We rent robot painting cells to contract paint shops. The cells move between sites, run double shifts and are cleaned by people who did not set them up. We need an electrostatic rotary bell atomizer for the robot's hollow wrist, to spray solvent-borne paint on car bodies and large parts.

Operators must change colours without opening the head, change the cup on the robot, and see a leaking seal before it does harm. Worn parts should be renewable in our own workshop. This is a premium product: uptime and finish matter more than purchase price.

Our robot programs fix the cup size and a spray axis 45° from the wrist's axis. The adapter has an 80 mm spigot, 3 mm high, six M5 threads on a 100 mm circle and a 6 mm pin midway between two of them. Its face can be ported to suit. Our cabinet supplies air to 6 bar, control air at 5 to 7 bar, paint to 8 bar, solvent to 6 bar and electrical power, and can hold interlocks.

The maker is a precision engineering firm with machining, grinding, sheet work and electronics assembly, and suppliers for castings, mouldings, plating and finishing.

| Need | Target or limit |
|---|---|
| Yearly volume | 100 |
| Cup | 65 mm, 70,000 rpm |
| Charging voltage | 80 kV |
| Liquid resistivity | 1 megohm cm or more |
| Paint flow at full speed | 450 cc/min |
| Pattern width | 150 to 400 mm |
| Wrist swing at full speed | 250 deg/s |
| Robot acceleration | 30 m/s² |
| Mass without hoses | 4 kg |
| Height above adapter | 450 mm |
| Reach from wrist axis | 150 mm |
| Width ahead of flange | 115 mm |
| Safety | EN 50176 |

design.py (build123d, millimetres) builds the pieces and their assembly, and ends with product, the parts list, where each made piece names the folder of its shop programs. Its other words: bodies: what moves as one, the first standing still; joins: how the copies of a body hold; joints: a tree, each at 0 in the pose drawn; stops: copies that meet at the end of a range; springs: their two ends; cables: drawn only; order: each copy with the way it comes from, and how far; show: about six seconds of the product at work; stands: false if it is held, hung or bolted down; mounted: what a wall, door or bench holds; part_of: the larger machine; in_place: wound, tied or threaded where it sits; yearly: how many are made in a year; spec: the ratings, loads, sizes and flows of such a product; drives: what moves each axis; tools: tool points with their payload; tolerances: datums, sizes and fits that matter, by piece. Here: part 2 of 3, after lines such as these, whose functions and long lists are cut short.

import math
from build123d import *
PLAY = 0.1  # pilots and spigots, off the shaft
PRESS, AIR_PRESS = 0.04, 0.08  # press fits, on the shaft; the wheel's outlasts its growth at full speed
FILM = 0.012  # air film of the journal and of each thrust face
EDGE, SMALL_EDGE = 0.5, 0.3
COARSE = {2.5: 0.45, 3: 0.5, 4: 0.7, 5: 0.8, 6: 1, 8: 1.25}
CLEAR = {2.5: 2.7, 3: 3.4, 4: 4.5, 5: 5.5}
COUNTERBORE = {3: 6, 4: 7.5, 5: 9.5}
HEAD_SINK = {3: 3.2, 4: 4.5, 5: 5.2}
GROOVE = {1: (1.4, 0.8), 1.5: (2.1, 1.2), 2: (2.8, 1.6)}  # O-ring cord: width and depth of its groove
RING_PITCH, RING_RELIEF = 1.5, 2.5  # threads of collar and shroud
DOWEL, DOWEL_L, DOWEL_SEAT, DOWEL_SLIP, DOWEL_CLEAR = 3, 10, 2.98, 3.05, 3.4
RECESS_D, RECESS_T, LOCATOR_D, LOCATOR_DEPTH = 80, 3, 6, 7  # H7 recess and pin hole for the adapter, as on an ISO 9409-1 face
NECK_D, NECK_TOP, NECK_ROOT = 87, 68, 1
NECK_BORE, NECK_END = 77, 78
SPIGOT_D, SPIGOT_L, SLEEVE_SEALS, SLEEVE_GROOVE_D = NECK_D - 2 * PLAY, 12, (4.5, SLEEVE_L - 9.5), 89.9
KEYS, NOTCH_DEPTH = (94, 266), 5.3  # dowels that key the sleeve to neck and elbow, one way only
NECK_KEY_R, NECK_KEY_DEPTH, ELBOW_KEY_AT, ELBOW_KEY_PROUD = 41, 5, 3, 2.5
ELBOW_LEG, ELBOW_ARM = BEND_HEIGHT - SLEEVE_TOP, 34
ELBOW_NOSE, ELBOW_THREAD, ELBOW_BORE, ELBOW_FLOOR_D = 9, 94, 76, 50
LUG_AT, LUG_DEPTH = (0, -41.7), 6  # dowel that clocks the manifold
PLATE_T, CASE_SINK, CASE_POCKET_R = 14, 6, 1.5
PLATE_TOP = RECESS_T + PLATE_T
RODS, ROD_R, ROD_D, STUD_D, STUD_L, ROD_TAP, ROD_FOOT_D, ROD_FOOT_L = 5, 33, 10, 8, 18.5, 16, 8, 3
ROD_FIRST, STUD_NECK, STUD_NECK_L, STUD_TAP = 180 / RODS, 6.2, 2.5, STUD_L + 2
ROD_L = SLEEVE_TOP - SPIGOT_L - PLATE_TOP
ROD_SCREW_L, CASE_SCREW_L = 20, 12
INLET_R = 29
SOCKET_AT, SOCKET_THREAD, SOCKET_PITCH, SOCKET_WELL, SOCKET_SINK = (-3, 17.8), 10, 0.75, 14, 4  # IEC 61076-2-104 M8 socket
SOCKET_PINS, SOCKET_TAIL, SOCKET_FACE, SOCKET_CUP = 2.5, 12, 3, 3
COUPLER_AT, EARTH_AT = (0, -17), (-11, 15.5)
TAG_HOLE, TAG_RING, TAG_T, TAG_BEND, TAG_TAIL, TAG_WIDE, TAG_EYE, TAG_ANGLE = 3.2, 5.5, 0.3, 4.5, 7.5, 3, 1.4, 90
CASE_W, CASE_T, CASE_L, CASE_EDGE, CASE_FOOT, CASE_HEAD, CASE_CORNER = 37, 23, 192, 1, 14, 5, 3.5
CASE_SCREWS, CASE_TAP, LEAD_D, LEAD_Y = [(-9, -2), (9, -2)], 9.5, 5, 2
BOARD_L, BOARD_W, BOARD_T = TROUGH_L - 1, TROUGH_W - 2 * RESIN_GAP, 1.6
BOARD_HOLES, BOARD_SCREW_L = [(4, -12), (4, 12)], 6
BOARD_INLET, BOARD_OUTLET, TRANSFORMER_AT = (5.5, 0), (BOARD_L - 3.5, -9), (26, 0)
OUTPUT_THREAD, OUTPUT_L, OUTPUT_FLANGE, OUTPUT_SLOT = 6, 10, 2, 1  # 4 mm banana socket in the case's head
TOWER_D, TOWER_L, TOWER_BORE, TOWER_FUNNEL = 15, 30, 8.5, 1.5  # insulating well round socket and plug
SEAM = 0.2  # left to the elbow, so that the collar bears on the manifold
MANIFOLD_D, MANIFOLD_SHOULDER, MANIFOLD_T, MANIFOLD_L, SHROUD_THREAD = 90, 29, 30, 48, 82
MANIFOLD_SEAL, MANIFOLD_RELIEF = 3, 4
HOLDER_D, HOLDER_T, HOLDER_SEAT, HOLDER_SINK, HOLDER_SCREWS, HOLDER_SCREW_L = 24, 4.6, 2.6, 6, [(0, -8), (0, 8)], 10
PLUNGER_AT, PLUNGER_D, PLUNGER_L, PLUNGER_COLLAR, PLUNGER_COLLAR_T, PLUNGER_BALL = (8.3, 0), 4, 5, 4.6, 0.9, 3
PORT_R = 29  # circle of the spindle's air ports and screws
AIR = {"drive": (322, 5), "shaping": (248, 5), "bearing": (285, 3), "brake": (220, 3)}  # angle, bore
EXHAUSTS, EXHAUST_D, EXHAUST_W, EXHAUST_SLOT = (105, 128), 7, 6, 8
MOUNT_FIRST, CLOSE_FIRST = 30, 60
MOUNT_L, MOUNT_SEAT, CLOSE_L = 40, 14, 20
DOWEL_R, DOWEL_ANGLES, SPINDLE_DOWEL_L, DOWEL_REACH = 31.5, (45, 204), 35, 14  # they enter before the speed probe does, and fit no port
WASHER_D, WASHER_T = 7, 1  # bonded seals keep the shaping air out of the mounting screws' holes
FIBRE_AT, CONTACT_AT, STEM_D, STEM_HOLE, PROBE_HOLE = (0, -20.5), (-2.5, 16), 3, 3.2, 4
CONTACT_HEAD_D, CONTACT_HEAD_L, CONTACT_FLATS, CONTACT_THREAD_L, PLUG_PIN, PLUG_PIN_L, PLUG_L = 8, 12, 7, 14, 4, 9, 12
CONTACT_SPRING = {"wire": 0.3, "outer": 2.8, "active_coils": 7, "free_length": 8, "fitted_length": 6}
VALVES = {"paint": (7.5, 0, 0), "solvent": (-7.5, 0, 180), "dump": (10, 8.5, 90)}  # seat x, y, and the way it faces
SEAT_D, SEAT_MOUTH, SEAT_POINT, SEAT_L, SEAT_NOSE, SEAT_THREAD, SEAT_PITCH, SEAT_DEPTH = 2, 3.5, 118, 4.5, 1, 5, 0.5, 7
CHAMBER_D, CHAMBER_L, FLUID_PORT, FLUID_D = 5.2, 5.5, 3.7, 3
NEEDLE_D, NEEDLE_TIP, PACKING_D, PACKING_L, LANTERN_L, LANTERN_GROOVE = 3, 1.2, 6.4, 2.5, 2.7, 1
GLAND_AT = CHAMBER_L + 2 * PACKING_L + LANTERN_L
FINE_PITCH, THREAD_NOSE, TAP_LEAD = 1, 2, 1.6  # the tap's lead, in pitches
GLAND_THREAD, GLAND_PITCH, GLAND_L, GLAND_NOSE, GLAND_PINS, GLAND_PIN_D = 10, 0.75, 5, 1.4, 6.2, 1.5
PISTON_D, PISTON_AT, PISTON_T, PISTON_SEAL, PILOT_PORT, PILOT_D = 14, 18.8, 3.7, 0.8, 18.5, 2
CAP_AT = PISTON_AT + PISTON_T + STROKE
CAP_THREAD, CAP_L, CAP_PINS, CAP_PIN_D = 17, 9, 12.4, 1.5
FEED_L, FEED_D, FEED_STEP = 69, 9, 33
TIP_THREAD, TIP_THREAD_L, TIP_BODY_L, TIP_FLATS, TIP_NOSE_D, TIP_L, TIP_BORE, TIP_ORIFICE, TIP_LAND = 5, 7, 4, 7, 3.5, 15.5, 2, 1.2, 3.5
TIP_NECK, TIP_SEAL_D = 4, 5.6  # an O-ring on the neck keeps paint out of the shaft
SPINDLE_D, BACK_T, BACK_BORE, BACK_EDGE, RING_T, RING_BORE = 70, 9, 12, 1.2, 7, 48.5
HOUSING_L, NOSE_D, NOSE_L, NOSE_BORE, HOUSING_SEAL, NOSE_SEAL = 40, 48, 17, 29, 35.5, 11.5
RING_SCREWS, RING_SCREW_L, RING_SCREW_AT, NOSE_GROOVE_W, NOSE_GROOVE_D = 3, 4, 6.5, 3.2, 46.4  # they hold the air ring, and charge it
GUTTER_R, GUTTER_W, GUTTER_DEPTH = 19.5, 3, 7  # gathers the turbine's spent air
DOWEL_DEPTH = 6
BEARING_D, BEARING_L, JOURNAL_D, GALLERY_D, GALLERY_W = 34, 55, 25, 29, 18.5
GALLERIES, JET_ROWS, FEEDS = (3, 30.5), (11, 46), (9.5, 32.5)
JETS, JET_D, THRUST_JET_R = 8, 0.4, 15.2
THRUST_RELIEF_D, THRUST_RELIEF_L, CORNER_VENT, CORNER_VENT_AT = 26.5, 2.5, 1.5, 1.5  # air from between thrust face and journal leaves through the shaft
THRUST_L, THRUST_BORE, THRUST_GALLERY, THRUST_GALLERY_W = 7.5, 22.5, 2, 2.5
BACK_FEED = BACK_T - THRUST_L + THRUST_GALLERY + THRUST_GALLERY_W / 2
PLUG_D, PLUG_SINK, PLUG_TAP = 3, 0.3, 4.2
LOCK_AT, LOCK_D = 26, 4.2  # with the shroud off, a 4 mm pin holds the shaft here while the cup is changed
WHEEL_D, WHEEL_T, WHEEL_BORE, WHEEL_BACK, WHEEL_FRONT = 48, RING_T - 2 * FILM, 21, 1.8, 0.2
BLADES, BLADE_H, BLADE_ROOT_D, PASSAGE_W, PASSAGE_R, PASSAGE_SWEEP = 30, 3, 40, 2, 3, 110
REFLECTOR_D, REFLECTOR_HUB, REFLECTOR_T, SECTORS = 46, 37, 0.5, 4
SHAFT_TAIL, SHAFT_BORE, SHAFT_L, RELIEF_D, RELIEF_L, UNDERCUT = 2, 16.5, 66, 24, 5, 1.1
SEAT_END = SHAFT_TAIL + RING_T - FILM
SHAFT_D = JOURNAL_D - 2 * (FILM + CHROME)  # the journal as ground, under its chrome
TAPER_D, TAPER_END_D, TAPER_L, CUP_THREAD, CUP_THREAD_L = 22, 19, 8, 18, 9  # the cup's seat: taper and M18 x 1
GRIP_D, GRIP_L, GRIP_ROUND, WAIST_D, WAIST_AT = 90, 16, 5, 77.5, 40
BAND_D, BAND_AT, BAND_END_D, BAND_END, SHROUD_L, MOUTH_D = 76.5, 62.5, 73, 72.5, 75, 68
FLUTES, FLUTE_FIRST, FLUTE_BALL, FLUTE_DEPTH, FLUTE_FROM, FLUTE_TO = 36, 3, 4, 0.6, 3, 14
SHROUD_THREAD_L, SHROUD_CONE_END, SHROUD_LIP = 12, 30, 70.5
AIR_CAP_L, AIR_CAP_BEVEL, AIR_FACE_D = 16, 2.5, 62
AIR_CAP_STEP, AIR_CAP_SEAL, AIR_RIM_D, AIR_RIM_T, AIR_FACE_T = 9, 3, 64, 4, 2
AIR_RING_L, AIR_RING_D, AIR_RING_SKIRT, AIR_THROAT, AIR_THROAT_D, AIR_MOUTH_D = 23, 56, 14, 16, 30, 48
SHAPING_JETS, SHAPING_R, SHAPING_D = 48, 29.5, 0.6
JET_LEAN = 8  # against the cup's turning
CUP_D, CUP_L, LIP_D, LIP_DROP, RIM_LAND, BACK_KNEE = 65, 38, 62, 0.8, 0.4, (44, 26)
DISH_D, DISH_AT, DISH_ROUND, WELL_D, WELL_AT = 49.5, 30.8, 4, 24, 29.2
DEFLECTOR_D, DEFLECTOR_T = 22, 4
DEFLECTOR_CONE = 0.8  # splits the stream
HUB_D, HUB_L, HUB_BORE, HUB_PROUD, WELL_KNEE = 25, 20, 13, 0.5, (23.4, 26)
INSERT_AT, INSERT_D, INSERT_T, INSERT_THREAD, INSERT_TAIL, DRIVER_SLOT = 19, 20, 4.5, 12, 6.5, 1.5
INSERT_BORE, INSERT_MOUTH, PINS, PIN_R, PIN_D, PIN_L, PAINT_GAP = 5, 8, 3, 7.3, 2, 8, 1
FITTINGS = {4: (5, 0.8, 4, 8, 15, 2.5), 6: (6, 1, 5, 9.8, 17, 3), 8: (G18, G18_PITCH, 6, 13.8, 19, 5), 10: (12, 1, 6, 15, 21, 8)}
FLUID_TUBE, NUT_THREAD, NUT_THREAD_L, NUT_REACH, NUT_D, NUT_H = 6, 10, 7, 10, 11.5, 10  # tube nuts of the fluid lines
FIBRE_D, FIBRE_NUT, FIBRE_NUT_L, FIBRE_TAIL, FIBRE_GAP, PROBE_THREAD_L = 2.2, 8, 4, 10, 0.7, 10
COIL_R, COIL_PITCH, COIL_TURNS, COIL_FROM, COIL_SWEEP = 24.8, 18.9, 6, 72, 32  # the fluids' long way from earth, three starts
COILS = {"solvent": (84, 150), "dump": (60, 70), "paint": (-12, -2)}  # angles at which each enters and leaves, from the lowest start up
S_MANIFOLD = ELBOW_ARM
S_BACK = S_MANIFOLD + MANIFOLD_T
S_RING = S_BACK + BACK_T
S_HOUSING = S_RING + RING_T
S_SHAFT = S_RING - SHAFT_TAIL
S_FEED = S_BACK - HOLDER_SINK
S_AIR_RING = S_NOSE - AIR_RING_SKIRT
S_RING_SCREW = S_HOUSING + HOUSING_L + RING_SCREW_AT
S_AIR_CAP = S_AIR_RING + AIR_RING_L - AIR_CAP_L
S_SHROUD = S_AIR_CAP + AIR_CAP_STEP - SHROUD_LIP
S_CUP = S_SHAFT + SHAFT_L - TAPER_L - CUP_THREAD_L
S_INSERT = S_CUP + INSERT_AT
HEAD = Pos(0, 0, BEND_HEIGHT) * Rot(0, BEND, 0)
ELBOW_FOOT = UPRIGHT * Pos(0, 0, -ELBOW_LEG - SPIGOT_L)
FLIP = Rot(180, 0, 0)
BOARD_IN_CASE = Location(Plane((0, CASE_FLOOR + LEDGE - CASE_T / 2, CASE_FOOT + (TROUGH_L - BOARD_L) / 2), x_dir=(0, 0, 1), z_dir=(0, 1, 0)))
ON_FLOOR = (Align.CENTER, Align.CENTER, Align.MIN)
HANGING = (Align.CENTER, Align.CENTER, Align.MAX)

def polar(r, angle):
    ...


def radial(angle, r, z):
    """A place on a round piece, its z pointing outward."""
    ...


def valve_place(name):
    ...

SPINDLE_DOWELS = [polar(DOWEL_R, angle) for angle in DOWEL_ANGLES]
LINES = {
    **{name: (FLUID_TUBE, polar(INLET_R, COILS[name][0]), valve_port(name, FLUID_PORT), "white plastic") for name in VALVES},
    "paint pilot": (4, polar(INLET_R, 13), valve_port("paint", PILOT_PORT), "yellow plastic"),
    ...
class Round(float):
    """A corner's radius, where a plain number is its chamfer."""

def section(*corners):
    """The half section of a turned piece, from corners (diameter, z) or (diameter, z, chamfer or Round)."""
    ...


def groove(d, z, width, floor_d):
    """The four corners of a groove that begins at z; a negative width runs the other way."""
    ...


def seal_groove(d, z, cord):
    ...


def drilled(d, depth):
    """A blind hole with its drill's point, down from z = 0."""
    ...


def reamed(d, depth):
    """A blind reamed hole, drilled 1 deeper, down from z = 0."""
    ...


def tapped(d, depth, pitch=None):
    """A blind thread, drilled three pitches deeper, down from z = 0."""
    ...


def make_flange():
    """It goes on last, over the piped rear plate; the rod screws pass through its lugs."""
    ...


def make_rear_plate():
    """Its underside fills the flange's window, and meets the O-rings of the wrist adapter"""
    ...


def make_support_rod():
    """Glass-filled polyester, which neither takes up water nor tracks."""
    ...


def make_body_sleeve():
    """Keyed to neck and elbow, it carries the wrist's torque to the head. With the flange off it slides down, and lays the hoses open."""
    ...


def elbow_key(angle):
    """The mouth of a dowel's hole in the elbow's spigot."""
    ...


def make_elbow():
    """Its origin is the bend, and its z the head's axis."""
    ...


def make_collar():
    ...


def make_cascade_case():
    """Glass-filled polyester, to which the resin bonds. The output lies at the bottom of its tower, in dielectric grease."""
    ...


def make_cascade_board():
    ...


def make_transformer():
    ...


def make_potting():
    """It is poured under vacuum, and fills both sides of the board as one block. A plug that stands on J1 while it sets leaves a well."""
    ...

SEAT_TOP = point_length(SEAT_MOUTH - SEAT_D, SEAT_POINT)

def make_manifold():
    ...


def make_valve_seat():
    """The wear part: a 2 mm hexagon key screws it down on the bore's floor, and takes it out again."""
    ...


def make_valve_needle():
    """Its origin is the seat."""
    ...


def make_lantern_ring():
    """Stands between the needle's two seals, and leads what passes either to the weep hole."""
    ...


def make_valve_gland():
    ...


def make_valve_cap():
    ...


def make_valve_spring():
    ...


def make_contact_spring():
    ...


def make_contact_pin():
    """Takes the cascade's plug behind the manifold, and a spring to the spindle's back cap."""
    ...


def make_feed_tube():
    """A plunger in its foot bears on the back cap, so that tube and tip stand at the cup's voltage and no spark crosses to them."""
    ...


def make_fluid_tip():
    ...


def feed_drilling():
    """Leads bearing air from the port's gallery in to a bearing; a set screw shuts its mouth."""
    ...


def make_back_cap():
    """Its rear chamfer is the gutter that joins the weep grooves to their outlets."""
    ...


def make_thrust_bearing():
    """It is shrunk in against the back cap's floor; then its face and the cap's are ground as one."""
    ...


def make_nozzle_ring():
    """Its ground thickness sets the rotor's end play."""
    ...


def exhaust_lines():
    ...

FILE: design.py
def make_spindle_housing():
    outside, nose, end = SPINDLE_D - PLAY, NOSE_D - PLAY, HOUSING_L + NOSE_L
    with BuildPart() as housing:
        revolve(section((BEARING_D, 0, SMALL_EDGE), (outside, 0, SMALL_EDGE), *seal_groove(outside, HOUSING_SEAL, 1.5), (outside, HOUSING_L, EDGE), (nose, HOUSING_L),
                        *groove(nose, HOUSING_L + RING_SCREW_AT - NOSE_GROOVE_W / 2, NOSE_GROOVE_W, NOSE_GROOVE_D), *seal_groove(nose, HOUSING_L + NOSE_SEAL, 1.5),
                        (nose, end, EDGE), (NOSE_BORE, end, SMALL_EDGE), (NOSE_BORE, BEARING_L), (BEARING_D, BEARING_L)), Axis.Z)
        with BuildSketch():
            Circle(GUTTER_R + GUTTER_W / 2)
            Circle(GUTTER_R - GUTTER_W / 2, mode=Mode.SUBTRACT)
            for start, stop in exhaust_lines():
                SlotCenterPoint((Vector(start) + Vector(stop)) / 2, stop, EXHAUST_W)
        extrude(amount=GUTTER_DEPTH, mode=Mode.SUBTRACT)
        with Locations((0, 0, HOUSING_L)):
            with PolarLocations(PORT_R, 3, MOUNT_FIRST):
                CounterBoreHole(CLEAR[4] / 2, COUNTERBORE[4] / 2, HOUSING_L - MOUNT_SEAT)
            with Locations(polar(PORT_R, AIR["shaping"][0])):
                Hole(AIR["shaping"][1] / 2)
        for at, hole in ((polar(PORT_R, AIR["bearing"][0]), drilled(AIR["bearing"][1], FEEDS[1] + 1.5)), *[(at, reamed(DOWEL_SEAT, DOWEL_DEPTH + 0.5)) for at in SPINDLE_DOWELS],
                         *[(polar(PORT_R, CLOSE_FIRST + 120 * k), tapped(3, 8.5)) for k in range(3)]):
            with Locations(Pos(at) * FLIP):
                add(hole, mode=Mode.SUBTRACT)
        with Locations(*[radial(AIR["bearing"][0], SPINDLE_D / 2, z) for z in FEEDS]):
            add(feed_drilling(), mode=Mode.SUBTRACT)
        with Locations(radial(EXHAUSTS[0], 0, LOCK_AT)):
            Cylinder(LOCK_D / 2, SPINDLE_D, align=ON_FLOOR, mode=Mode.SUBTRACT)
    return housing.part


def make_journal_bearing():
    """Its rear face is the front thrust bearing. It is shrunk in against the housing's shoulder; then the lock hole is drilled through both,
    and its bore, its face and the housing's are ground in one set-up. At full speed it bears a tilt of 1.7 N m with half the film left and 3.2 N m with a fifth."""
    outside = BEARING_D + PRESS
    with BuildPart() as bearing:
        revolve(section((JOURNAL_D, THRUST_RELIEF_L, SMALL_EDGE), (THRUST_RELIEF_D, THRUST_RELIEF_L), (THRUST_RELIEF_D, 0), (outside, 0),
                        *[c for z in GALLERIES for c in groove(outside, z, GALLERY_W, GALLERY_D)],
                        (outside, BEARING_L, EDGE), (JOURNAL_D, BEARING_L, SMALL_EDGE)), Axis.Z)
        with Locations(*[radial(360 / JETS * (k + 0.5), 0, z) for k in range(JETS) for z in JET_ROWS]):
            Cylinder(JET_D / 2, BEARING_D, align=ON_FLOOR, mode=Mode.SUBTRACT)
        with PolarLocations(THRUST_JET_R, JETS):
            Cylinder(JET_D / 2, GALLERIES[0], align=ON_FLOOR, mode=Mode.SUBTRACT)
        with Locations(radial(0, 0, LOCK_AT)):
            Cylinder(LOCK_D / 2, BEARING_D, align=ON_FLOOR, mode=Mode.SUBTRACT)
    return bearing.part


SHAFT_LOCK = S_HOUSING + LOCK_AT - S_SHAFT
TAPER_RATE = (TAPER_D - TAPER_END_D) / TAPER_L
SHAFT_TAPER = ((TAPER_D, SHAFT_L), (TAPER_END_D - TAPER_RATE * HUB_PROUD, SHAFT_L - TAPER_L - HUB_PROUD))
SHAFT_THREAD_END = SHAFT_L - TAPER_L - CUP_THREAD_L - THREAD_NOSE


def make_shaft():
    """Its cross holes lead spent bearing air into its bore, and out past the fluid tip. Its journal is hard-chromed, to survive a touch, and lapped to the film; the rest is masked.
    With wheel and reflector on, it is balanced to ISO 21940 G1 in two planes; the metal taken off the wheel's web and the shaft's nose isn't drawn"""
    seat, journal, taper_end = WHEEL_BORE + PRESS, SHAFT_D, SHAFT_TAPER[1][1]
    with BuildPart() as shaft:
        revolve(section((SHAFT_BORE, 0, EDGE), (seat, 0, EDGE), (seat, SEAT_END - UNDERCUT), (seat - 0.8, SEAT_END - UNDERCUT), (seat - 0.8, SEAT_END), (journal, SEAT_END),
                        *groove(journal, SHAFT_LOCK - RELIEF_L / 2, RELIEF_L, RELIEF_D), (journal, SHAFT_L, SMALL_EDGE), *SHAFT_TAPER, (CUP_THREAD, taper_end),
                        (CUP_THREAD, SHAFT_THREAD_END), (SHAFT_BORE, SHAFT_THREAD_END)), Axis.Z)
        with Locations(radial(0, 0, SHAFT_LOCK)):
            Hole(LOCK_D / 2)
        with Locations(radial(0, 0, SEAT_END + CORNER_VENT_AT)):
            Hole(CORNER_VENT / 2)
    return shaft.part


def blade_passage():
    """The middle of the passage between two blades: it turns the jet back, and inward."""
    middle = (WHEEL_D + BLADE_ROOT_D) / 4
    return Edge.make_circle(PASSAGE_R, Plane((middle, -PASSAGE_R)), 90 - PASSAGE_SWEEP / 2, 90 + PASSAGE_SWEEP / 2)


def wheel_blank():
    top = WHEEL_T - WHEEL_FRONT
    return section((WHEEL_BORE, 0, SMALL_EDGE), (BEARING_D, 0), (BEARING_D, WHEEL_BACK), (WHEEL_D, WHEEL_BACK, 0.2), (WHEEL_D, top), (BEARING_D, top),
                   (BEARING_D, WHEEL_T), (WHEEL_BORE, WHEEL_T, SMALL_EDGE))


def make_turbine_wheel():
    """Its thrust faces are ground parallel, and it is pressed against a shoulder that is ground with the journal."""
    top = WHEEL_T - WHEEL_FRONT
    with BuildPart() as wheel:
        revolve(wheel_blank(), Axis.Z)
        revolve(section((BEARING_D, top), (BEARING_D, top - BLADE_H, Round(EDGE)), (BLADE_ROOT_D, top - BLADE_H, Round(EDGE)), (BLADE_ROOT_D, top)), Axis.Z, mode=Mode.SUBTRACT)
        with BuildSketch(Plane.XY.offset(top)):
            with PolarLocations(0, BLADES):
                SlotArc(blade_passage(), PASSAGE_W)
        extrude(amount=-BLADE_H, mode=Mode.SUBTRACT)
    return wheel.part


def make_reflector_disc():
    """Four bright vanes before the blackened wheel: four pulses a turn."""
    with BuildPart() as disc:
        with BuildSketch():
            Circle(REFLECTOR_D / 2)
            with PolarLocations(0, SECTORS):
                Polygon((0, 0), polar(REFLECTOR_D, -90 / SECTORS), polar(REFLECTOR_D, 90 / SECTORS), align=None, mode=Mode.SUBTRACT)
            Circle(REFLECTOR_HUB / 2)
            Circle((BEARING_D + 2 * PLAY) / 2, mode=Mode.SUBTRACT)
        extrude(amount=REFLECTOR_T)
    return disc.part


# ---- Shroud, shaping air and cup


def flute_line():
    """Where the middle of the ball that forms a flute begins and ends: (radius, z)."""
    clear = GRIP_D / 2 + FLUTE_BALL / 2
    return (clear - FLUTE_DEPTH, FLUTE_FROM), (clear, FLUTE_TO)


def make_shroud():
    """The fluted ring that the hand turns is one with the waisted cover."""
    relief = SHROUD_THREAD + 0.5
    with BuildPart() as shroud:
        with BuildSketch(Plane.XZ) as wall:
            with BuildLine():
                Polyline(*[(d / 2, z) for d, z in (
                    (BAND_D, BAND_AT), (BAND_END_D, BAND_END), (MOUTH_D + 0.8, SHROUD_L), (MOUTH_D, SHROUD_L), (MOUTH_D, SHROUD_LIP), (SPINDLE_D, SHROUD_LIP),
                    (SPINDLE_D, SHROUD_CONE_END), (SHROUD_THREAD - 3, SHROUD_THREAD_L + 3), (relief, SHROUD_THREAD_L + 3), (relief, SHROUD_THREAD_L), (SHROUD_THREAD, SHROUD_THREAD_L),
                    (SHROUD_THREAD, 0), (GRIP_D - 2 * EDGE, 0), (GRIP_D, EDGE), (GRIP_D, GRIP_L))])
                ThreePointArc((GRIP_D / 2, GRIP_L), (WAIST_D / 2, WAIST_AT), (BAND_D / 2, BAND_AT))
            make_face()
            fillet(wall.vertices().sort_by_distance((GRIP_D / 2, GRIP_L))[0], GRIP_ROUND)
        revolve(axis=Axis.Z)
        (r0, z0), (r1, z1) = flute_line()
        along = Plane((r0, 0, z0), x_dir=(0, 1, 0), z_dir=(r1 - r0, 0, z1 - z0))
        with BuildPart(mode=Mode.PRIVATE) as flute:
            revolve(along * section((0, -FLUTE_BALL / 2 - 0.01), (FLUTE_BALL, -FLUTE_BALL / 2 - 0.01, Round(FLUTE_BALL / 2 - 0.01)), (FLUTE_BALL, z1 - z0 + 1), (0, z1 - z0 + 1)), Axis(along.origin, along.z_dir))
        with PolarLocations(0, FLUTES):
            add(flute.part, mode=Mode.SUBTRACT)
    return shroud.part


def make_air_cap():
    """It is pressed on the air ring, so that the shroud comes off without it."""
    outside, step, ledge = SPINDLE_D - 2 * PLAY, MOUTH_D - 2 * PLAY, AIR_CAP_L - AIR_FACE_T
    with BuildPart() as cap:
        revolve(section((AIR_RIM_D, 0, EDGE), (outside, 0, EDGE), *seal_groove(outside, AIR_CAP_SEAL, 1.5), (outside, AIR_CAP_STEP, 0.2), (step, AIR_CAP_STEP), (step, AIR_CAP_L - AIR_CAP_BEVEL),
                        (AIR_FACE_D + 0.8, AIR_CAP_L), (AIR_FACE_D, AIR_CAP_L), (AIR_FACE_D, ledge), (AIR_RIM_D, ledge)), Axis.Z)
    return cap.part


def shaping_jets():
    """Each jet's mouth on the air ring's face, z pointing the way it blows."""
    return [Rot(0, 0, 360 * k / SHAPING_JETS) * Pos(SHAPING_R, 0, AIR_RING_L) * Rot(JET_LEAN, 0, 0) for k in range(SHAPING_JETS)]


def ring_screws(r):
    return [radial(360 * k / RING_SCREWS, r, S_RING_SCREW - S_AIR_RING) for k in range(RING_SCREWS)]


def air_ring_blank():
    face, rim, ledge = AIR_FACE_D - 2 * PLAY, AIR_RIM_D + AIR_PRESS, AIR_RING_L - AIR_FACE_T
    return section((NOSE_D, 0, EDGE), (AIR_RING_D, 0, EDGE), (AIR_RING_D, ledge - AIR_RIM_T), (rim, ledge - AIR_RIM_T, 0.2), (rim, ledge, SMALL_EDGE), (face, ledge), (face, AIR_RING_L, 0.2),
                   (AIR_MOUTH_D, AIR_RING_L), (AIR_THROAT_D, AIR_THROAT), (AIR_THROAT_D, AIR_RING_SKIRT, SMALL_EDGE), (NOSE_D, AIR_RING_SKIRT))


def make_air_ring():
    with BuildPart() as ring:
        revolve(air_ring_blank(), Axis.Z)
        with Locations(*shaping_jets()):
            Cylinder(SHAPING_D / 2, 2 * (AIR_FACE_T + AIR_RIM_T + 1), mode=Mode.SUBTRACT)
        with Locations(*ring_screws(AIR_RING_D / 2)):
            Cylinder(PLUG_D / 2, (AIR_RING_D - NOSE_D) / 2 + 1, align=HANGING, mode=Mode.SUBTRACT)
    return ring.part


HUB_SHOULDER, HUB_TAP_END = CUP_THREAD_L + TAPER_L + HUB_PROUD, INSERT_AT - INSERT_TAIL - 1


def make_bell_cup():
    """Its hub screws into the shaft and centres on the taper. With insert and deflector it is balanced to G1 on a master seat, so that cups interchange."""
    neck, neck_at = CUP_THREAD - 1.6, CUP_THREAD_L - THREAD_NOSE
    with BuildPart() as cup:
        revolve(section((HUB_BORE, 0, SMALL_EDGE), (CUP_THREAD, 0, 0.7), (CUP_THREAD, neck_at), (neck, neck_at), (neck, CUP_THREAD_L), (TAPER_END_D, CUP_THREAD_L),
                        (TAPER_D + TAPER_RATE * HUB_PROUD, HUB_SHOULDER), (HUB_D, HUB_SHOULDER, SMALL_EDGE), (HUB_D, HUB_L, Round(1.5)), BACK_KNEE,
                        (CUP_D, CUP_L - 1), (CUP_D, CUP_L), (CUP_D - 2 * RIM_LAND, CUP_L), (LIP_D, CUP_L - LIP_DROP), (DISH_D, DISH_AT, Round(DISH_ROUND)), (WELL_D, WELL_AT, SMALL_EDGE),
                        WELL_KNEE, (INSERT_D, INSERT_AT + INSERT_T), (INSERT_D, INSERT_AT), (INSERT_THREAD, INSERT_AT), (INSERT_THREAD, HUB_TAP_END), (HUB_BORE, HUB_TAP_END)), Axis.Z)
    return cup.part


def make_cup_insert():
    """It carries the deflector, and comes out with it for cleaning: a screwdriver reaches its slot through the hub."""
    pilot, neck = INSERT_D - PRESS / 2, INSERT_THREAD - 1.6
    with BuildPart() as insert:
        revolve(section((INSERT_BORE, -INSERT_TAIL), (INSERT_THREAD, -INSERT_TAIL, 0.7), (INSERT_THREAD, -THREAD_NOSE), (neck, -THREAD_NOSE), (neck, 0), (pilot, 0, EDGE), (pilot, INSERT_T),
                        (INSERT_MOUTH, INSERT_T), (INSERT_BORE, INSERT_T - (INSERT_MOUTH - INSERT_BORE) / 2)), Axis.Z)
        with Locations((0, 0, -INSERT_TAIL)):
            Box(DRIVER_SLOT, INSERT_D, DRIVER_SLOT, align=ON_FLOOR, mode=Mode.SUBTRACT)
        with PolarLocations(PIN_R, PINS):
            Hole(PIN_D / 2)
    return insert.part


def make_deflector():
    with BuildPart() as deflector:
        revolve(section((0, -DEFLECTOR_CONE), (0.8, -DEFLECTOR_CONE), (5, 0), (DEFLECTOR_D, 0, 1.5), (DEFLECTOR_D, DEFLECTOR_T, SMALL_EDGE), (0, DEFLECTOR_T)), Axis.Z)
        with PolarLocations(PIN_R, PINS):
            Cylinder(PIN_D / 2, PIN_L - INSERT_T - PAINT_GAP, align=ON_FLOOR, mode=Mode.SUBTRACT)
    return deflector.part


# ---- Bought parts


def make_cap_screw(d, length):
    head, key = {2.5: (4.5, 2), 3: (5.5, 2.5), 4: (7, 3), 5: (8.5, 4)}[d]
    with BuildPart() as screw:
        revolve(section((0, -length), (d, -length, 0.12 * d), (d, 0), (head, 0), (head, d, 0.1 * d), (0, d)), Axis.Z)
        with BuildSketch(Plane.XY.offset(d)):
            RegularPolygon(key / 2, 6, major_radius=False)
        extrude(amount=-0.55 * d, mode=Mode.SUBTRACT)
    return screw.part


def make_set_screw(length):
    with BuildPart() as screw:
        revolve(section((0, -length), (PLUG_D, -length, 0.35), (PLUG_D, 0), (0, 0)), Axis.Z)
        with BuildSketch():
            RegularPolygon(0.75, 6, major_radius=False)
        extrude(amount=-1.2, mode=Mode.SUBTRACT)
    return screw.part


def make_dowel(d, length):
    with BuildPart() as dowel:
        revolve(section((0, 0), (d, 0, d / 10), (d, length, d / 10), (0, length)), Axis.Z)
    return dowel.part


def make_grooved_pin():
    """ISO 8740, as driven: the ridges beside its three grooves bite into plain drilled holes."""
    with BuildPart() as pin:
        add(make_dowel(PIN_D + PRESS / 2, PIN_L))
        with PolarLocations(PIN_D / 2, 3):
            Box(PIN_D / 8, PIN_D / 8, PIN_L, rotation=(0, 0, 45), align=ON_FLOOR, mode=Mode.SUBTRACT)
    return pin.part


def make_sealing_washer():
    with BuildPart() as washer:
        with BuildSketch():
            Circle(WASHER_D / 2)
            Circle(CLEAR[4] / 2, mode=Mode.SUBTRACT)
        extrude(amount=WASHER_T)
    return washer.part


def make_o_ring(bore, cord):
    with BuildPart() as ring:
        Torus((bore + cord) / 2, cord / 2)
    return ring.part


def make_plunger():
    """Drawn as fitted, its ball pressed in by half of its travel."""
    with BuildPart() as plunger:
        revolve(section((0, PLUNGER_COLLAR_T - PLUNGER_L), (PLUNGER_D, PLUNGER_COLLAR_T - PLUNGER_L, SMALL_EDGE), (PLUNGER_D, 0), (PLUNGER_COLLAR, 0),
                        (PLUNGER_COLLAR, PLUNGER_COLLAR_T), (0, PLUNGER_COLLAR_T)), Axis.Z)
        with Locations((0, 0, HOLDER_SINK - HOLDER_T - PLUNGER_BALL / 2)):
            Sphere(PLUNGER_BALL / 2)
    return plunger.part


def make_tube_nut():
    """With its ferrule, which it presses on the port's floor. Its knurl isn't drawn"""
    ferrule, tube, grip = NUT_THREAD - 1.4, FLUID_TUBE + PLAY, 2
    with BuildPart() as nut:
        revolve(section((FLUID_D, -NUT_REACH), (ferrule, -NUT_REACH, SMALL_EDGE), (ferrule, -NUT_THREAD_L), (NUT_THREAD, -NUT_THREAD_L, EDGE), (NUT_THREAD, grip), (NUT_D, grip),
                        (NUT_D, NUT_H, EDGE), (tube, NUT_H), (tube, 1 - NUT_REACH), (FLUID_D, 1 - NUT_REACH)), Axis.Z)
    return nut.part


def make_fitting(tube):
    """Its collet, inner hexagon and the seal under its shoulder aren't drawn"""
    thread, pitch, length, body, height, bore = FITTINGS[tube]
    with BuildPart() as fitting:
        revolve(section((bore, -length), (thread, -length, 0.6 * pitch), (thread, 0), (body, 0), (body, height - 2, EDGE), (tube + 1.6, height - 2), (tube + 1.6, height - 1),
                        (body - 0.6, height - 1), (body - 0.6, height), (tube + PLAY, height), (tube + PLAY, 3), (bore, 3)), Axis.Z)
    return fitting.part


def fibre_end(length, reach, bore):
    """A fibre's nut and M5 thread, with a ferrule that ends reach below the seat."""
    thread = FITTINGS[4][0]
    with BuildPart() as end:
        with BuildSketch():
            RegularPolygon(FIBRE_NUT / 2, 6, major_radius=False)
        extrude(amount=FIBRE_NUT_L)
        Cylinder(thread / 2, FIBRE_TAIL, align=ON_FLOOR)
        Cylinder(thread / 2, length, align=HANGING)
        Cylinder((bore - 2 * PLAY) / 2, reach, align=HANGING)
    return end.part


def make_fibre_probe():
    return fibre_end(PROBE_THREAD_L, MANIFOLD_T + BACK_T - FIBRE_GAP, STEM_HOLE)


def make_fibre_coupler():
    return fibre_end(FITTINGS[4][2], PLATE_T, FITTINGS[4][5])


def make_high_voltage_plug():
    sprung = PLUG_PIN + PRESS / 2  # over its spring leaves
    with BuildPart() as plug:
        revolve(section((0, -PLUG_PIN_L), (sprung, -PLUG_PIN_L, 1), (sprung, 0), (CONTACT_HEAD_D, 0), (CONTACT_HEAD_D, PLUG_L, 1), (0, PLUG_L)), Axis.Z)
    return plug.part


def make_output_socket():
    with BuildPart() as socket:
        revolve(section((0, -OUTPUT_L), (OUTPUT_THREAD, -OUTPUT_L), (OUTPUT_THREAD, 0), (CONTACT_HEAD_D, 0), (CONTACT_HEAD_D, OUTPUT_FLANGE, SMALL_EDGE), (PLUG_PIN, OUTPUT_FLANGE, SMALL_EDGE),
                        (PLUG_PIN, OUTPUT_FLANGE - PLUG_PIN_L - 0.5), (0, OUTPUT_FLANGE - PLUG_PIN_L - 0.5)), Axis.Z)
        with Locations((0, 0, OUTPUT_FLANGE)):
            Box(OUTPUT_SLOT, TOWER_BORE, OUTPUT_SLOT, align=HANGING, mode=Mode.SUBTRACT)
    return socket.part


def make_supply_socket():
    mate, core, deep = 8, 5.4, 7
    with BuildPart() as socket:
        revolve(section((0, -SOCKET_TAIL), (SOCKET_THREAD, -SOCKET_TAIL, 0.4), (SOCKET_THREAD, 0), (SOCKET_WELL - 1, 0), (SOCKET_WELL - 1, SOCKET_FACE, 0.4), (mate, SOCKET_FACE),
                        (mate, SOCKET_FACE - deep), (core, SOCKET_FACE - deep), (core, SOCKET_FACE - EDGE), (0, SOCKET_FACE - EDGE)), Axis.Z)
        with Locations((0, core / 2, SOCKET_FACE)):  # keyway
            Box(0.9, 0.7, deep, align=HANGING, mode=Mode.SUBTRACT)
        with GridLocations(SOCKET_PINS, SOCKET_PINS, 2, 2):
            with Locations((0, 0, SOCKET_FACE)):
                Cylinder(0.5, deep, align=HANGING, mode=Mode.SUBTRACT)
            with Locations((0, 0, -SOCKET_TAIL)):
                Cylinder(0.7, SOCKET_CUP, align=HANGING)
    return socket.part


def make_earth_tag():
    with BuildPart() as tag:
        Cylinder(TAG_RING / 2, TAG_T, align=ON_FLOOR)
        with Locations((TAG_BEND / 2, 0, TAG_T / 2)):
            Box(TAG_BEND, TAG_WIDE, TAG_T)
        with Locations(Location((TAG_BEND, 0, TAG_T / 2), (90, 0, 0))):
            Cylinder(TAG_T / 2, TAG_WIDE)  # rounds the bend
        with Locations(Location((TAG_BEND, 0, TAG_T / 2), (0, -TAG_ANGLE, 0))):
            with Locations(((TAG_TAIL - TAG_WIDE / 2) / 2, 0, 0)):
                Box(TAG_TAIL - TAG_WIDE / 2, TAG_WIDE, TAG_T)
            with Locations((TAG_TAIL - TAG_WIDE / 2, 0, 0)):
                Cylinder(TAG_WIDE / 2, TAG_T)
                Cylinder(TAG_EYE / 2, 3 * TAG_T, mode=Mode.SUBTRACT)
        Cylinder(TAG_HOLE / 2, 3 * TAG_T, mode=Mode.SUBTRACT)
    return tag.part


# ---- Places


def head(s):
    return HEAD * Pos(0, 0, s)


def seal_at(start, cord):
    return start + GROOVE[cord][0] / 2


MANIFOLD = head(S_MANIFOLD)
PLATE = Pos(0, 0, RECESS_T)
CASE = Pos(0, 0, PLATE_TOP - CASE_SINK)
BOARD = CASE * BOARD_IN_CASE
OUTPUT = CASE * Pos(0, LEAD_Y, CASE_L)
VALVE = [MANIFOLD * valve_place(name) for name in VALVES]
INLETS = {name: Pos(*line[1], PLATE_TOP) for name, line in LINES.items()}
OUTLETS = {name: MANIFOLD * Pos(line[2]) * FLIP for name, line in LINES.items()}
FLUIDS = list(VALVES)
PILOTS = [f"{name} pilot" for name in VALVES]
SMALL_AIR, LARGE_AIR = ["bearing", "brake"], ["drive", "shaping"]
FEED_PLUGS = [head(s) * radial(AIR["bearing"][0], SPINDLE_D / 2 - PLUG_SINK, 0) for s in (S_HOUSING + FEEDS[0], S_HOUSING + FEEDS[1], S_BACK + BACK_FEED)]
SET_SCREWS = [head(S_AIR_RING) * at for at in ring_screws(NOSE_GROOVE_D / 2 + RING_SCREW_L)]
NECK_KEYS = [Pos(*polar(NECK_KEY_R, angle), NECK_END - NECK_KEY_DEPTH) for angle in KEYS]
ELBOW_KEYS = [HEAD * elbow_key(angle) * Pos(0, 0, ELBOW_KEY_PROUD - DOWEL_L) for angle in KEYS]
PLUGS = [MANIFOLD * Pos(*CONTACT_AT, -CONTACT_HEAD_L) * FLIP, OUTPUT * Pos(0, 0, OUTPUT_FLANGE)]
PROBE = MANIFOLD * Pos(FIBRE_AT) * FLIP


def ring_of(r, count, first=0):
    return [Pos(polar(r, first + 360 * k / count)) for k in range(count)]


def ends(names):
    return [places[name] for places in (INLETS, OUTLETS) for name in names]


if __name__ == "__main__":
    rod, seat, needle, lantern, gland, valve_cap = make_support_rod(), make_valve_seat(), make_valve_needle(), make_lantern_ring(), make_valve_gland(), make_valve_cap()
    valve_spring, feed_plug, ring_screw, pin, plug = make_valve_spring(), make_set_screw(PLUG_D), make_set_screw(RING_SCREW_L), make_grooved_pin(), make_high_voltage_plug()
    rod_screw, case_screw, board_screw = make_cap_screw(5, ROD_SCREW_L), make_cap_screw(4, CASE_SCREW_L), make_cap_screw(2.5, BOARD_SCREW_L)
    holder_screw, closing_screw, mounting_screw = make_cap_screw(3, HOLDER_SCREW_L), make_cap_screw(3, CLOSE_L), make_cap_screw(4, MOUNT_L)
    sleeve_seal, shroud_seal, needle_seal, piston_seal = make_o_ring(86, 2), make_o_ring(67, 1.5), make_o_ring(3, 2), make_o_ring(11, 1.5)
    large_seal, small_seal, washer = make_o_ring(5, 1.5), make_o_ring(3, 1.5), make_sealing_washer()
    dowel, spindle_dowel = make_dowel(DOWEL, DOWEL_L), make_dowel(DOWEL, SPINDLE_DOWEL_L)
    fluid_fitting, pilot_fitting, small_fitting, large_fitting, exhaust_fitting = make_tube_nut(), make_fitting(4), make_fitting(6), make_fitting(8), make_fitting(10)
    pocket = -GROOVE[1.5][1] / 2
    assembly = Compound(children=[
        Pos(0, 0, 0) * make_flange(),  # Flange-1
        PLATE * make_rear_plate(),  # Rear plate-1
        *[at * dowel for at in (*NECK_KEYS, *ELBOW_KEYS, head(ELBOW_ARM + ELBOW_NOSE - LUG_DEPTH) * Pos(LUG_AT))],  # Dowel
        *[Pos(0, 0, PLATE_TOP) * at * rod for at in ring_of(ROD_R, RODS, ROD_FIRST)],  # Support rod
        *[PLATE * Pos(0, 0, HEAD_SINK[5]) * at * FLIP * rod_screw for at in ring_of(ROD_R, RODS, ROD_FIRST)],  # Rod screw
        PLATE * Pos(*SOCKET_AT, SOCKET_SINK) * FLIP * make_supply_socket(),  # Supply socket-1
        Pos(*COUPLER_AT, PLATE_TOP) * make_fibre_coupler(),  # Fibre coupler-1
        Pos(*EARTH_AT, PLATE_TOP) * Rot(0, 0, 90) * make_earth_tag(),  # Earth tag-1
        Pos(*EARTH_AT, PLATE_TOP + TAG_T) * make_cap_screw(3, 6),  # Earth screw-1
        CASE * make_cascade_case(),  # Cascade case-1
        BOARD * make_cascade_board(),  # Cascade board-1
        BOARD * Pos(*TRANSFORMER_AT, BOARD_T) * make_transformer(),  # Transformer-1
        *[BOARD * Pos(*at, BOARD_T) * board_screw for at in BOARD_HOLES],  # Board screw
        OUTPUT * make_output_socket(),  # High-voltage socket-1

        CASE * make_potting(),  # Potting-1
        *[PLATE * Pos(*at, HEAD_SINK[4]) * FLIP * case_screw for at in CASE_SCREWS],  # Case screw
        Pos(0, 0, NECK_TOP) * make_body_sleeve(),  # Body sleeve-1
        *[Pos(0, 0, NECK_TOP + seal_at(z, 2)) * sleeve_seal for z in SLEEVE_SEALS],  # Sleeve seal
        HEAD * make_elbow(),  # Elbow-1
        head(ELBOW_ARM + SEAM) * make_collar(),  # Collar-1
        MANIFOLD * make_manifold(),  # Manifold-1
        MANIFOLD * Pos(0, 0, seal_at(MANIFOLD_SEAL, 2)) * make_o_ring(72, 2),  # Manifold seal-1
        *[at * fluid_fitting for at in ends(FLUIDS)],  # Fluid fitting
        *[at * pilot_fitting for at in ends(PILOTS)],  # Pilot fitting
        *[at * small_fitting for at in ends(SMALL_AIR)],  # Small air fitting
        *[at * large_fitting for at in ends(LARGE_AIR)],  # Large air fitting
        *[at * exhaust_fitting for at in ends(["exhaust"])],  # Exhaust fitting
        PROBE * make_fibre_probe(),  # Speed probe-1
        MANIFOLD * Pos(CONTACT_AT) * make_contact_pin(),  # Contact pin-1
        *[at * plug for at in PLUGS],  # High-voltage plug
        head(S_BACK - CONTACT_SPRING["fitted_length"]) * Pos(CONTACT_AT) * make_contact_spring(),  # Contact spring-1
        *[at * seat for at in VALVE],  # Valve seat
        *[at * Pos(0, 0, u) * needle_seal for u in (CHAMBER_L + PACKING_L / 2, GLAND_AT - PACKING_L / 2) for at in VALVE],  # Needle seal
        *[at * Pos(0, 0, CHAMBER_L + PACKING_L) * lantern for at in VALVE],  # Lantern ring
        *[at * Pos(0, 0, GLAND_AT) * gland for at in VALVE],  # Valve gland
        *[at * needle for at in VALVE],  # Valve needle
        *[at * Pos(0, 0, PISTON_AT + seal_at(PISTON_SEAL, 1.5)) * piston_seal for at in VALVE],  # Piston seal
        *[at * Pos(0, 0, PISTON_AT + PISTON_T) * valve_spring for at in VALVE],  # Valve spring
        *[at * Pos(0, 0, CAP_AT) * valve_cap for at in VALVE],  # Valve cap
        head(S_FEED + pocket) * small_seal,  # Feed seal-1
        head(S_FEED) * make_feed_tube(),  # Feed tube-1
        head(S_FEED + FEED_L) * make_fluid_tip(),  # Fluid tip-1
        head(S_FEED + FEED_L - THREAD_NOSE / 2) * make_o_ring(TIP_NECK, 1),  # Tip seal-1
        *[head(S_FEED + HOLDER_SEAT) * Pos(at) * holder_screw for at in HOLDER_SCREWS],  # Holder screw
        head(S_FEED + HOLDER_T) * Pos(PLUNGER_AT) * make_plunger(),  # Contact plunger-1
        *[head(S_BACK + pocket) * Pos(polar(PORT_R, AIR[name][0])) * large_seal for name in LARGE_AIR],  # Large port seal
        *[head(S_BACK + pocket) * Pos(polar(PORT_R, AIR[name][0])) * small_seal for name in SMALL_AIR],  # Small port seal
        head(S_BACK) * make_back_cap(),  # Back cap-1
        head(S_RING - THRUST_L) * make_thrust_bearing(),  # Thrust bearing-1
        head(S_RING) * make_nozzle_ring(),  # Nozzle ring-1
        head(S_HOUSING) * make_spindle_housing(),  # Spindle housing-1
        head(S_HOUSING) * Rot(0, 0, EXHAUSTS[0]) * make_journal_bearing(),  # Journal bearing-1
        *[at * feed_plug for at in FEED_PLUGS],  # Feed plug
        *[head(S_HOUSING + DOWEL_DEPTH - SPINDLE_DOWEL_L) * Pos(at) * spindle_dowel for at in SPINDLE_DOWELS],  # Spindle dowel
        *[head(S_BACK + HEAD_SINK[3]) * at * FLIP * closing_screw for at in ring_of(PORT_R, 3, CLOSE_FIRST)],  # Closing screw
        *[head(S_HOUSING + MOUNT_SEAT) * at * washer for at in ring_of(PORT_R, 3, MOUNT_FIRST)],  # Sealing washer
        *[head(S_HOUSING + MOUNT_SEAT + WASHER_T) * at * mounting_screw for at in ring_of(PORT_R, 3, MOUNT_FIRST)],  # Mounting screw
        *[head(s) * shroud_seal for s in (S_HOUSING + seal_at(HOUSING_SEAL, 1.5), S_AIR_CAP + seal_at(AIR_CAP_SEAL, 1.5))],  # Shroud seal
        head(S_HOUSING + HOUSING_L + seal_at(NOSE_SEAL, 1.5)) * make_o_ring(45, 1.5),  # Nose seal-1
        head(S_SHAFT) * Rot(0, 0, EXHAUSTS[0]) * make_shaft(),  # Shaft-1
        head(S_RING + FILM) * make_turbine_wheel(),  # Turbine wheel-1
        head(S_RING + FILM + WHEEL_BACK - REFLECTOR_T) * make_reflector_disc(),  # Reflector disc-1
        head(S_AIR_RING) * make_air_ring(),  # Air ring-1
        *[at * ring_screw for at in SET_SCREWS],  # Ring screw
        head(S_AIR_CAP) * make_air_cap(),  # Air cap-1
        head(S_SHROUD) * Rot(0, 0, FLUTE_FIRST) * make_shroud(),  # Shroud-1
        head(S_CUP) * make_bell_cup(),  # Bell cup-1
        head(S_INSERT) * make_cup_insert(),  # Cup insert-1
        *[head(S_INSERT) * at * pin for at in ring_of(PIN_R, PINS)],  # Deflector pin
        head(S_INSERT + INSERT_T + PAINT_GAP) * make_deflector(),  # Deflector-1
    ])


def spot(place, x=0, y=0, z=0):
    return list((place * Pos(x, y, z)).position)


def way(place, sign=1):
    return list(place.z_axis.direction * sign)


def copies(piece, *numbers):
    return [f"{piece}-{n}" for n in numbers]


def every(piece, count):
    return copies(piece, *range(1, count + 1))


def thread(male, d, pitch, start, end, place=Pos(0, 0, 0)):
    return {"male": male, "d": d, "pitch": pitch, "from": spot(place, z=start), "to": spot(place, z=end)}


def made(name, material, finish, *threads):
    return {name: {"folder": name.lower().replace(" ", "_"), "material": material, "finish": finish, **({"threads": list(threads)} if threads else {})}}


def o_ring(size):
    return {"bought": f"ORING {size}", "material": "rubber FKM", "finish": "black rubber"}


def wetted_o_ring(size, grams):
    """Ketones and esters swell FKM."""
    return {"bought": f"O-ring {size}, FFKM perfluoroelastomer", "material": "rubber FFKM", "finish": "black rubber", "grams": grams}


def push_in(tube, port, grams):
    """All plastic: loose metal near the charged head would gather charge and spark."""
    d, pitch, length, *_ = FITTINGS[tube]
    return {"bought": f"push-in fitting {port}, {tube} mm tube, round body with inner hexagon, metal-free, 10 bar", "material": ACETAL, "finish": "light grey plastic", "grams": grams,
            "threads": [thread(True, d, pitch, 0, -length)]}


UP, DOWN, FORWARD, BACKWARD = [0, 0, 1], [0, 0, -1], way(HEAD), way(HEAD, -1)
COIL_ZONE = (66, 186)  # heights between which the air lines pass outside the coils

# Each line's way through the elbow: a point and its heading there
WAYS = {
    "paint": ([19, -0.5, 247], [-0.35, 0.05, 1]), "solvent": ([-10.5, -7, 265], [0.3, 0.05, 1]), "dump": ([6.5, 22.5, 239], [-0.15, -0.1, 1]),
    "paint pilot": ([29, 8, 206], [-0.05, 0.1, 1]), "solvent pilot": ([-26, 7.5, 244], [0.1, -0.1, 1]), "dump pilot": ([11.5, 17, 216], [0.1, 0.05, 1]),
    "brake": ([-28, -15, 237], [0.1, -0.1, 1]), "shaping": ([-20, -22, 233], [0.1, 0, 1]), "bearing": ([2.5, -29.5, 238], [0.1, 0.05, 1]),
    "drive": ([13, -25.5, 230], [0.05, 0.35, 1]), "exhaust": ([-22.5, 20, 246], [0.45, 0.25, 1]), "high voltage": ([-3.5, 9, 255], [0, 0.6, 1]),
}


def fluid_coil(name):
    """Up from the inlet, a sweep into the helix round the cascade, and a sweep out of it."""
    (enter, leave), slope = COILS[name], math.atan(COIL_PITCH / (2 * math.pi * COIL_R))
    sweep = [(math.degrees(COIL_SWEEP * (math.sin(a) - math.sin(slope)) / COIL_R), COIL_SWEEP * (math.cos(slope) - math.cos(a)), a) for a in (math.pi / 2, math.pi / 3, math.pi / 6)]
    first, last, steps = enter + sweep[0][0], leave + 360 * COIL_TURNS - sweep[0][0], 8 * COIL_TURNS
    foot, top = (COIL_FROM + COIL_PITCH * (angle / 360 + list(COILS).index(name) / len(COILS)) for angle in (first, last))
    stations = [*[(first - turn, foot - rise, a) for turn, rise, a in sweep],
                *[(first + (last - first) * k / steps, foot + (top - foot) * k / steps, slope) for k in range(steps + 1)],
                *[(last + turn, top + rise, a) for turn, rise, a in sweep[::-1]]]
    return [([*polar(COIL_R, angle), z], [*polar(math.cos(a), angle + 90), math.sin(a)]) for angle, z, a in stations]


def line_height(name):
    return NUT_H if name in VALVES else FITTINGS[LINES[name][0]][4]


def hose(name):
    (tube, at, _, colour), height = LINES[name], line_height(name)
    points = [(spot(INLETS[name], z=height - 2), UP)]
    if name in COILS:
        points += fluid_coil(name)
    else:
        out = (COIL_R + (FLUID_TUBE + tube) / 2 + SMALL_EDGE) / INLET_R if math.hypot(*at) > COIL_R else 1
        points += [([at[0] * out, at[1] * out, z], UP) for z in COIL_ZONE]
    points += [WAYS[name], (spot(OUTLETS[name], z=height), FORWARD), (spot(OUTLETS[name], z=height - 2), FORWARD)]
    return {"d": tube, "finish": colour, "through": [["body", *p] for p in points]}


def lead(d, colour, *points):
    return {"d": d, "finish": colour, "through": [["body", *p] for p in points]}


def mouth(name):
    return spot(OUTLETS[name], z=line_height(name) - 2)


def put(names, towards, travel):
    return {"put": [names] if isinstance(names, str) else names, "from": towards, "travel": travel}


def valve_steps(k):
    out = way(VALVE[k - 1])
    return [put(f"Valve seat-{k}", out, 45), put(f"Needle seal-{k}", out, 40), put(f"Lantern ring-{k}", out, 40), put(f"Needle seal-{k + 3}", out, 40), put(f"Valve gland-{k}", out, 30),
            {"group": f"needle {k}", "steps": [{"put": [f"Valve needle-{k}"]}, put(f"Piston seal-{k}", out, 8)]}, put(f"@needle {k}", out, 45),
            put(f"Valve spring-{k}", out, 20), put(f"Valve cap-{k}", out, 15)]


def fittings(side):
    """The fittings on the rear plate (0) or on the manifold (1)."""
    kinds = ("Fluid fitting", 3), ("Pilot fitting", 3), ("Small air fitting", 2), ("Large air fitting", 2), ("Exhaust fitting", 1)
    return [f"{piece}-{side * count + n + 1}" for piece, count in kinds for n in range(count)]


ACETAL, ALUMINIUM, CUP_ALLOY, STAINLESS = "acetal (POM)", "aluminium 6061-T6", "aluminium 7075-T6", "stainless steel 303"
PIN_PLACES = [{"at": [*polar(PIN_R, 360 * k / PINS), 1], "position": 0.03} for k in range(PINS)]
JOURNAL_AT, TAPER_MID = [0, SHAFT_D / 2, SHAFT_L - 10], (TAPER_D + TAPER_END_D) / 4
TIP_MOUTH = spot(head(S_FEED + FEED_L + TIP_L - EDGE))
BOARD_PLUG = spot(BOARD, *BOARD_INLET, BOARD_T + 7)

product = {
    "name": "Electrostatic rotary bell atomizer",
    "yearly": 100,
    "part_of": "painting robot",
    "stands": False,
    "mounted": ["Flange-1"],
    "pieces": {
        **made("Flange", ALUMINIUM, "#20252e anodised aluminium"),
        **made("Rear plate", ALUMINIUM, "aluminium"),
        **made("Support rod", "PBT-GF30", "beige plastic", thread(True, STUD_D, COARSE[STUD_D], ROD_L + STUD_NECK_L, ROD_L + STUD_L)),
        **made("Cascade case", "PBT-GF30", "beige plastic"),
        **made("Cascade board", "FR4", "green plastic"),
        **made("Body sleeve", ACETAL, "#1f2530 plastic"),
        **made("Elbow", ACETAL, "#12151e glossy plastic", thread(True, ELBOW_THREAD, RING_PITCH, ELBOW_ARM + RING_RELIEF, ELBOW_ARM + ELBOW_NOSE),
               *[thread(False, STUD_D, COARSE[STUD_D], 0, STUD_TAP, ELBOW_FOOT * at) for at in ring_of(ROD_R, RODS, ROD_FIRST)]),
        **made("Collar", ACETAL, "#232a38 plastic", thread(False, ELBOW_THREAD, RING_PITCH, 0, ELBOW_NOSE)),
        **made("Manifold", ACETAL, "white plastic", thread(True, SHROUD_THREAD, RING_PITCH, MANIFOLD_SHOULDER + MANIFOLD_RELIEF, MANIFOLD_L),
               thread(False, 6, COARSE[6], 0, CONTACT_THREAD_L + 2, Pos(CONTACT_AT)),
               *[thread(False, d, pitch, start + TAP_LEAD * pitch, end, valve_place(name)) for name in VALVES for d, pitch, start, end in (
                   (SEAT_THREAD, SEAT_PITCH, -SEAT_L, SEAT_TOP), (GLAND_THREAD, GLAND_PITCH, GLAND_AT, GLAND_AT + GLAND_L), (CAP_THREAD, FINE_PITCH, CAP_AT, CAP_AT + CAP_L))]),
        **made("Valve seat", ACETAL, "white plastic", thread(True, SEAT_THREAD, SEAT_PITCH, SEAT_NOSE - SEAT_L, SEAT_TOP)),
        **made("Valve needle", STAINLESS, "stainless steel"),
        **made("Lantern ring", "PTFE", "white plastic"),
        **made("Valve gland", ACETAL, "black plastic", thread(True, GLAND_THREAD, GLAND_PITCH, GLAND_NOSE, GLAND_L)),
        **made("Valve cap", STAINLESS, "stainless steel", thread(True, CAP_THREAD, FINE_PITCH, THREAD_NOSE, CAP_L)),
        **made("Valve spring", "stainless steel 304", "stainless steel"),
        **made("Contact spring", "stainless steel 304", "stainless steel"),
        **made("Contact pin", "brass C360", "brass", thread(True, 6, COARSE[6], THREAD_NOSE, CONTACT_THREAD_L)),
        **made("Feed tube", STAINLESS, "stainless steel", thread(False, TIP_THREAD, COARSE[TIP_THREAD], FEED_L - TIP_THREAD_L - 2, FEED_L - THREAD_NOSE)),
        **made("Fluid tip", STAINLESS, "stainless steel", thread(True, TIP_THREAD, COARSE[TIP_THREAD], -TIP_THREAD_L, -THREAD_NOSE)),
        **made("Back cap", ALUMINIUM, "aluminium"),
        **made("Thrust bearing", "phosphor bronze", "bronze"),
        **made("Nozzle ring", STAINLESS, "stainless steel"),
        **made("Spindle housing", ALUMINIUM, "aluminium"),
        **made("Journal bearing", "phosphor bronze", "bronze"),
        **made("Shaft", "stainless steel 420", "stainless steel", thread(False, CUP_THREAD, FINE_PITCH, SHAFT_THREAD_END, SHAFT_TAPER[1][1])),
        **made("Turbine wheel", "stainless steel 420", "blackened steel"),
        **made("Reflector disc", "aluminium 5052-H32", "aluminium"),
        **made("Air ring", ALUMINIUM, "#0c0c12 anodised aluminium"),
        **made("Air cap", ALUMINIUM, "#6f7872 polished anodised aluminium"),
        **made("Shroud", ALUMINIUM, "#747d73 polished anodised aluminium", thread(False, SHROUD_THREAD, RING_PITCH, 0, SHROUD_THREAD_L)),
        **made("Bell cup", CUP_ALLOY, "#9a948a polished anodised aluminium", thread(True, CUP_THREAD, FINE_PITCH, 0, CUP_THREAD_L - THREAD_NOSE),
               thread(False, INSERT_THREAD, FINE_PITCH, HUB_TAP_END, INSERT_AT)),
        **made("Cup insert", CUP_ALLOY, "#9a948a anodised aluminium", thread(True, INSERT_THREAD, FINE_PITCH, -INSERT_TAIL, -THREAD_NOSE)),
        **made("Deflector", ACETAL, "white plastic"),
        "Rod screw": {"bought": f"ISO4762 M5x{ROD_SCREW_L}", "finish": "stainless steel"},
        "Case screw": {"bought": f"ISO4762 M4x{CASE_SCREW_L}", "finish": "stainless steel"},
        "Board screw": {"bought": f"ISO4762 M2.5x{BOARD_SCREW_L}", "finish": "stainless steel"},
        "Earth screw": {"bought": "ISO4762 M3x6", "finish": "stainless steel"},
        "Holder screw": {"bought": f"ISO4762 M3x{HOLDER_SCREW_L}", "finish": "stainless steel"},
        "Closing screw": {"bought": f"ISO4762 M3x{CLOSE_L}", "finish": "stainless steel"},
        "Mounting screw": {"bought": f"ISO4762 M4x{MOUNT_L}", "finish": "stainless steel"},
        "Feed plug": {"bought": "ISO4026 M3x3", "finish": "stainless steel"},
        "Ring screw": {"bought": f"ISO4026 M3x{RING_SCREW_L}", "finish": "stainless steel"},
        "Dowel": {"bought": f"ISO2338 {DOWEL}x{DOWEL_L}", "finish": "stainless steel"},
        "Spindle dowel": {"bought": f"ISO2338 {DOWEL}x{SPINDLE_DOWEL_L}", "finish": "stainless steel"},
        "Deflector pin": {"bought": f"grooved pin {PIN_D} x {PIN_L}, headless, stainless steel, ISO 8740", "material": "stainless steel", "finish": "stainless steel", "grams": 0.2},
        "Sealing washer": {"bought": "bonded sealing washer M4, 4.5 x 7 x 1, stainless steel with FKM lip", "material": "stainless steel", "finish": "stainless steel", "grams": 0.15},
        "Contact plunger": {"bought": "spring ball plunger, press-in, 4 x 5 with collar, stainless steel, 1 mm travel, 2.5 to 6 N", "material": "stainless steel", "finish": "stainless steel", "grams": 0.4},
        "Sleeve seal": o_ring("86x2"), "Manifold seal": o_ring("72x2"), "Shroud seal": o_ring("67x1.5"), "Nose seal": o_ring("45x1.5"),
        "Piston seal": o_ring("11x1.5"), "Large port seal": o_ring("5x1.5"), "Small port seal": o_ring("3x1.5"),
        "Needle seal": wetted_o_ring("3x2", 0.1), "Feed seal": wetted_o_ring("3x1.5", 0.05), "Tip seal": wetted_o_ring("4x1", 0.03),
        "Fluid fitting": {"bought": "flat-bottom tube fitting M10 x 1, nut and ferrule for 6 mm PTFE tube, PEEK, 20 bar", "material": "PEEK plastic", "finish": "beige plastic", "grams": 1.5,
                          "threads": [thread(True, NUT_THREAD, FINE_PITCH, 2, -NUT_THREAD_L)]},
        "Pilot fitting": push_in(4, "M5", 1),
        "Small air fitting": push_in(6, "M6", 1.5),
        "Large air fitting": push_in(8, "G1/8", 3),
        "Exhaust fitting": push_in(10, "M12 x 1", 3.5),
        "Speed probe": {"bought": "reflective optical fibre speed sensor (encoder probe), M5, 3 mm ferrule, metal-free", "material": ACETAL, "finish": "black plastic", "grams": 1.5,
                        "threads": [thread(True, 5, COARSE[5], 0, -PROBE_THREAD_L)]},
        "Fibre coupler": {"bought": "optical fibre bulkhead coupler M5, 2.2 mm fibre", "material": "brass", "finish": "nickel", "grams": 4, "threads": [thread(True, 5, COARSE[5], 0, -FITTINGS[4][2])]},
        "Supply socket": {"bought": "screw-in socket connector M8, A-coded, 4 pins, M10 x 0.75, 30 V, 3 A", "material": "brass, nickel plated", "finish": "nickel", "grams": 6,
                          "threads": [thread(True, SOCKET_THREAD, SOCKET_PITCH, 0, -SOCKET_TAIL)]},
        "Earth tag": {"bought": "solder tag M3, tail bent up 90 deg", "material": "brass, tinned", "finish": "tinned", "grams": 0.1},
        "High-voltage plug": {"bought": "4 mm banana plug, insulated, for high-voltage lead", "material": "brass", "finish": "red plastic", "grams": 3},
        "High-voltage socket": {"bought": "4 mm banana socket, bare, M6, closed end, slotted head", "material": "brass", "finish": "nickel", "grams": 2,
                                "threads": [thread(True, OUTPUT_THREAD, COARSE[OUTPUT_THREAD], 0, -OUTPUT_L)]},
        "Transformer": {"bought": "ferrite high-voltage transformer EFD30, sectioned bobbin, 24 V to 6.7 kV peak, 20 kHz, 40 W", "material": "ferrite", "finish": "dark grey plastic", "grams": 40},
        "Potting": {"bought": "epoxy potting resin, 25 kV/mm", "material": "epoxy resin", "finish": "clear", "grams": 100},
    },
    "bodies": {
        "body": ["Flange-1"],
        "rotor": ["Shaft-1", "Turbine wheel-1", "Reflector disc-1", "Bell cup-1", "Cup insert-1", "Deflector-1", *every("Deflector pin", PINS)],
        **{f"{name} needle": [f"Valve needle-{k}", f"Piston seal-{k}"] for k, name in enumerate(VALVES, 1)},
    },
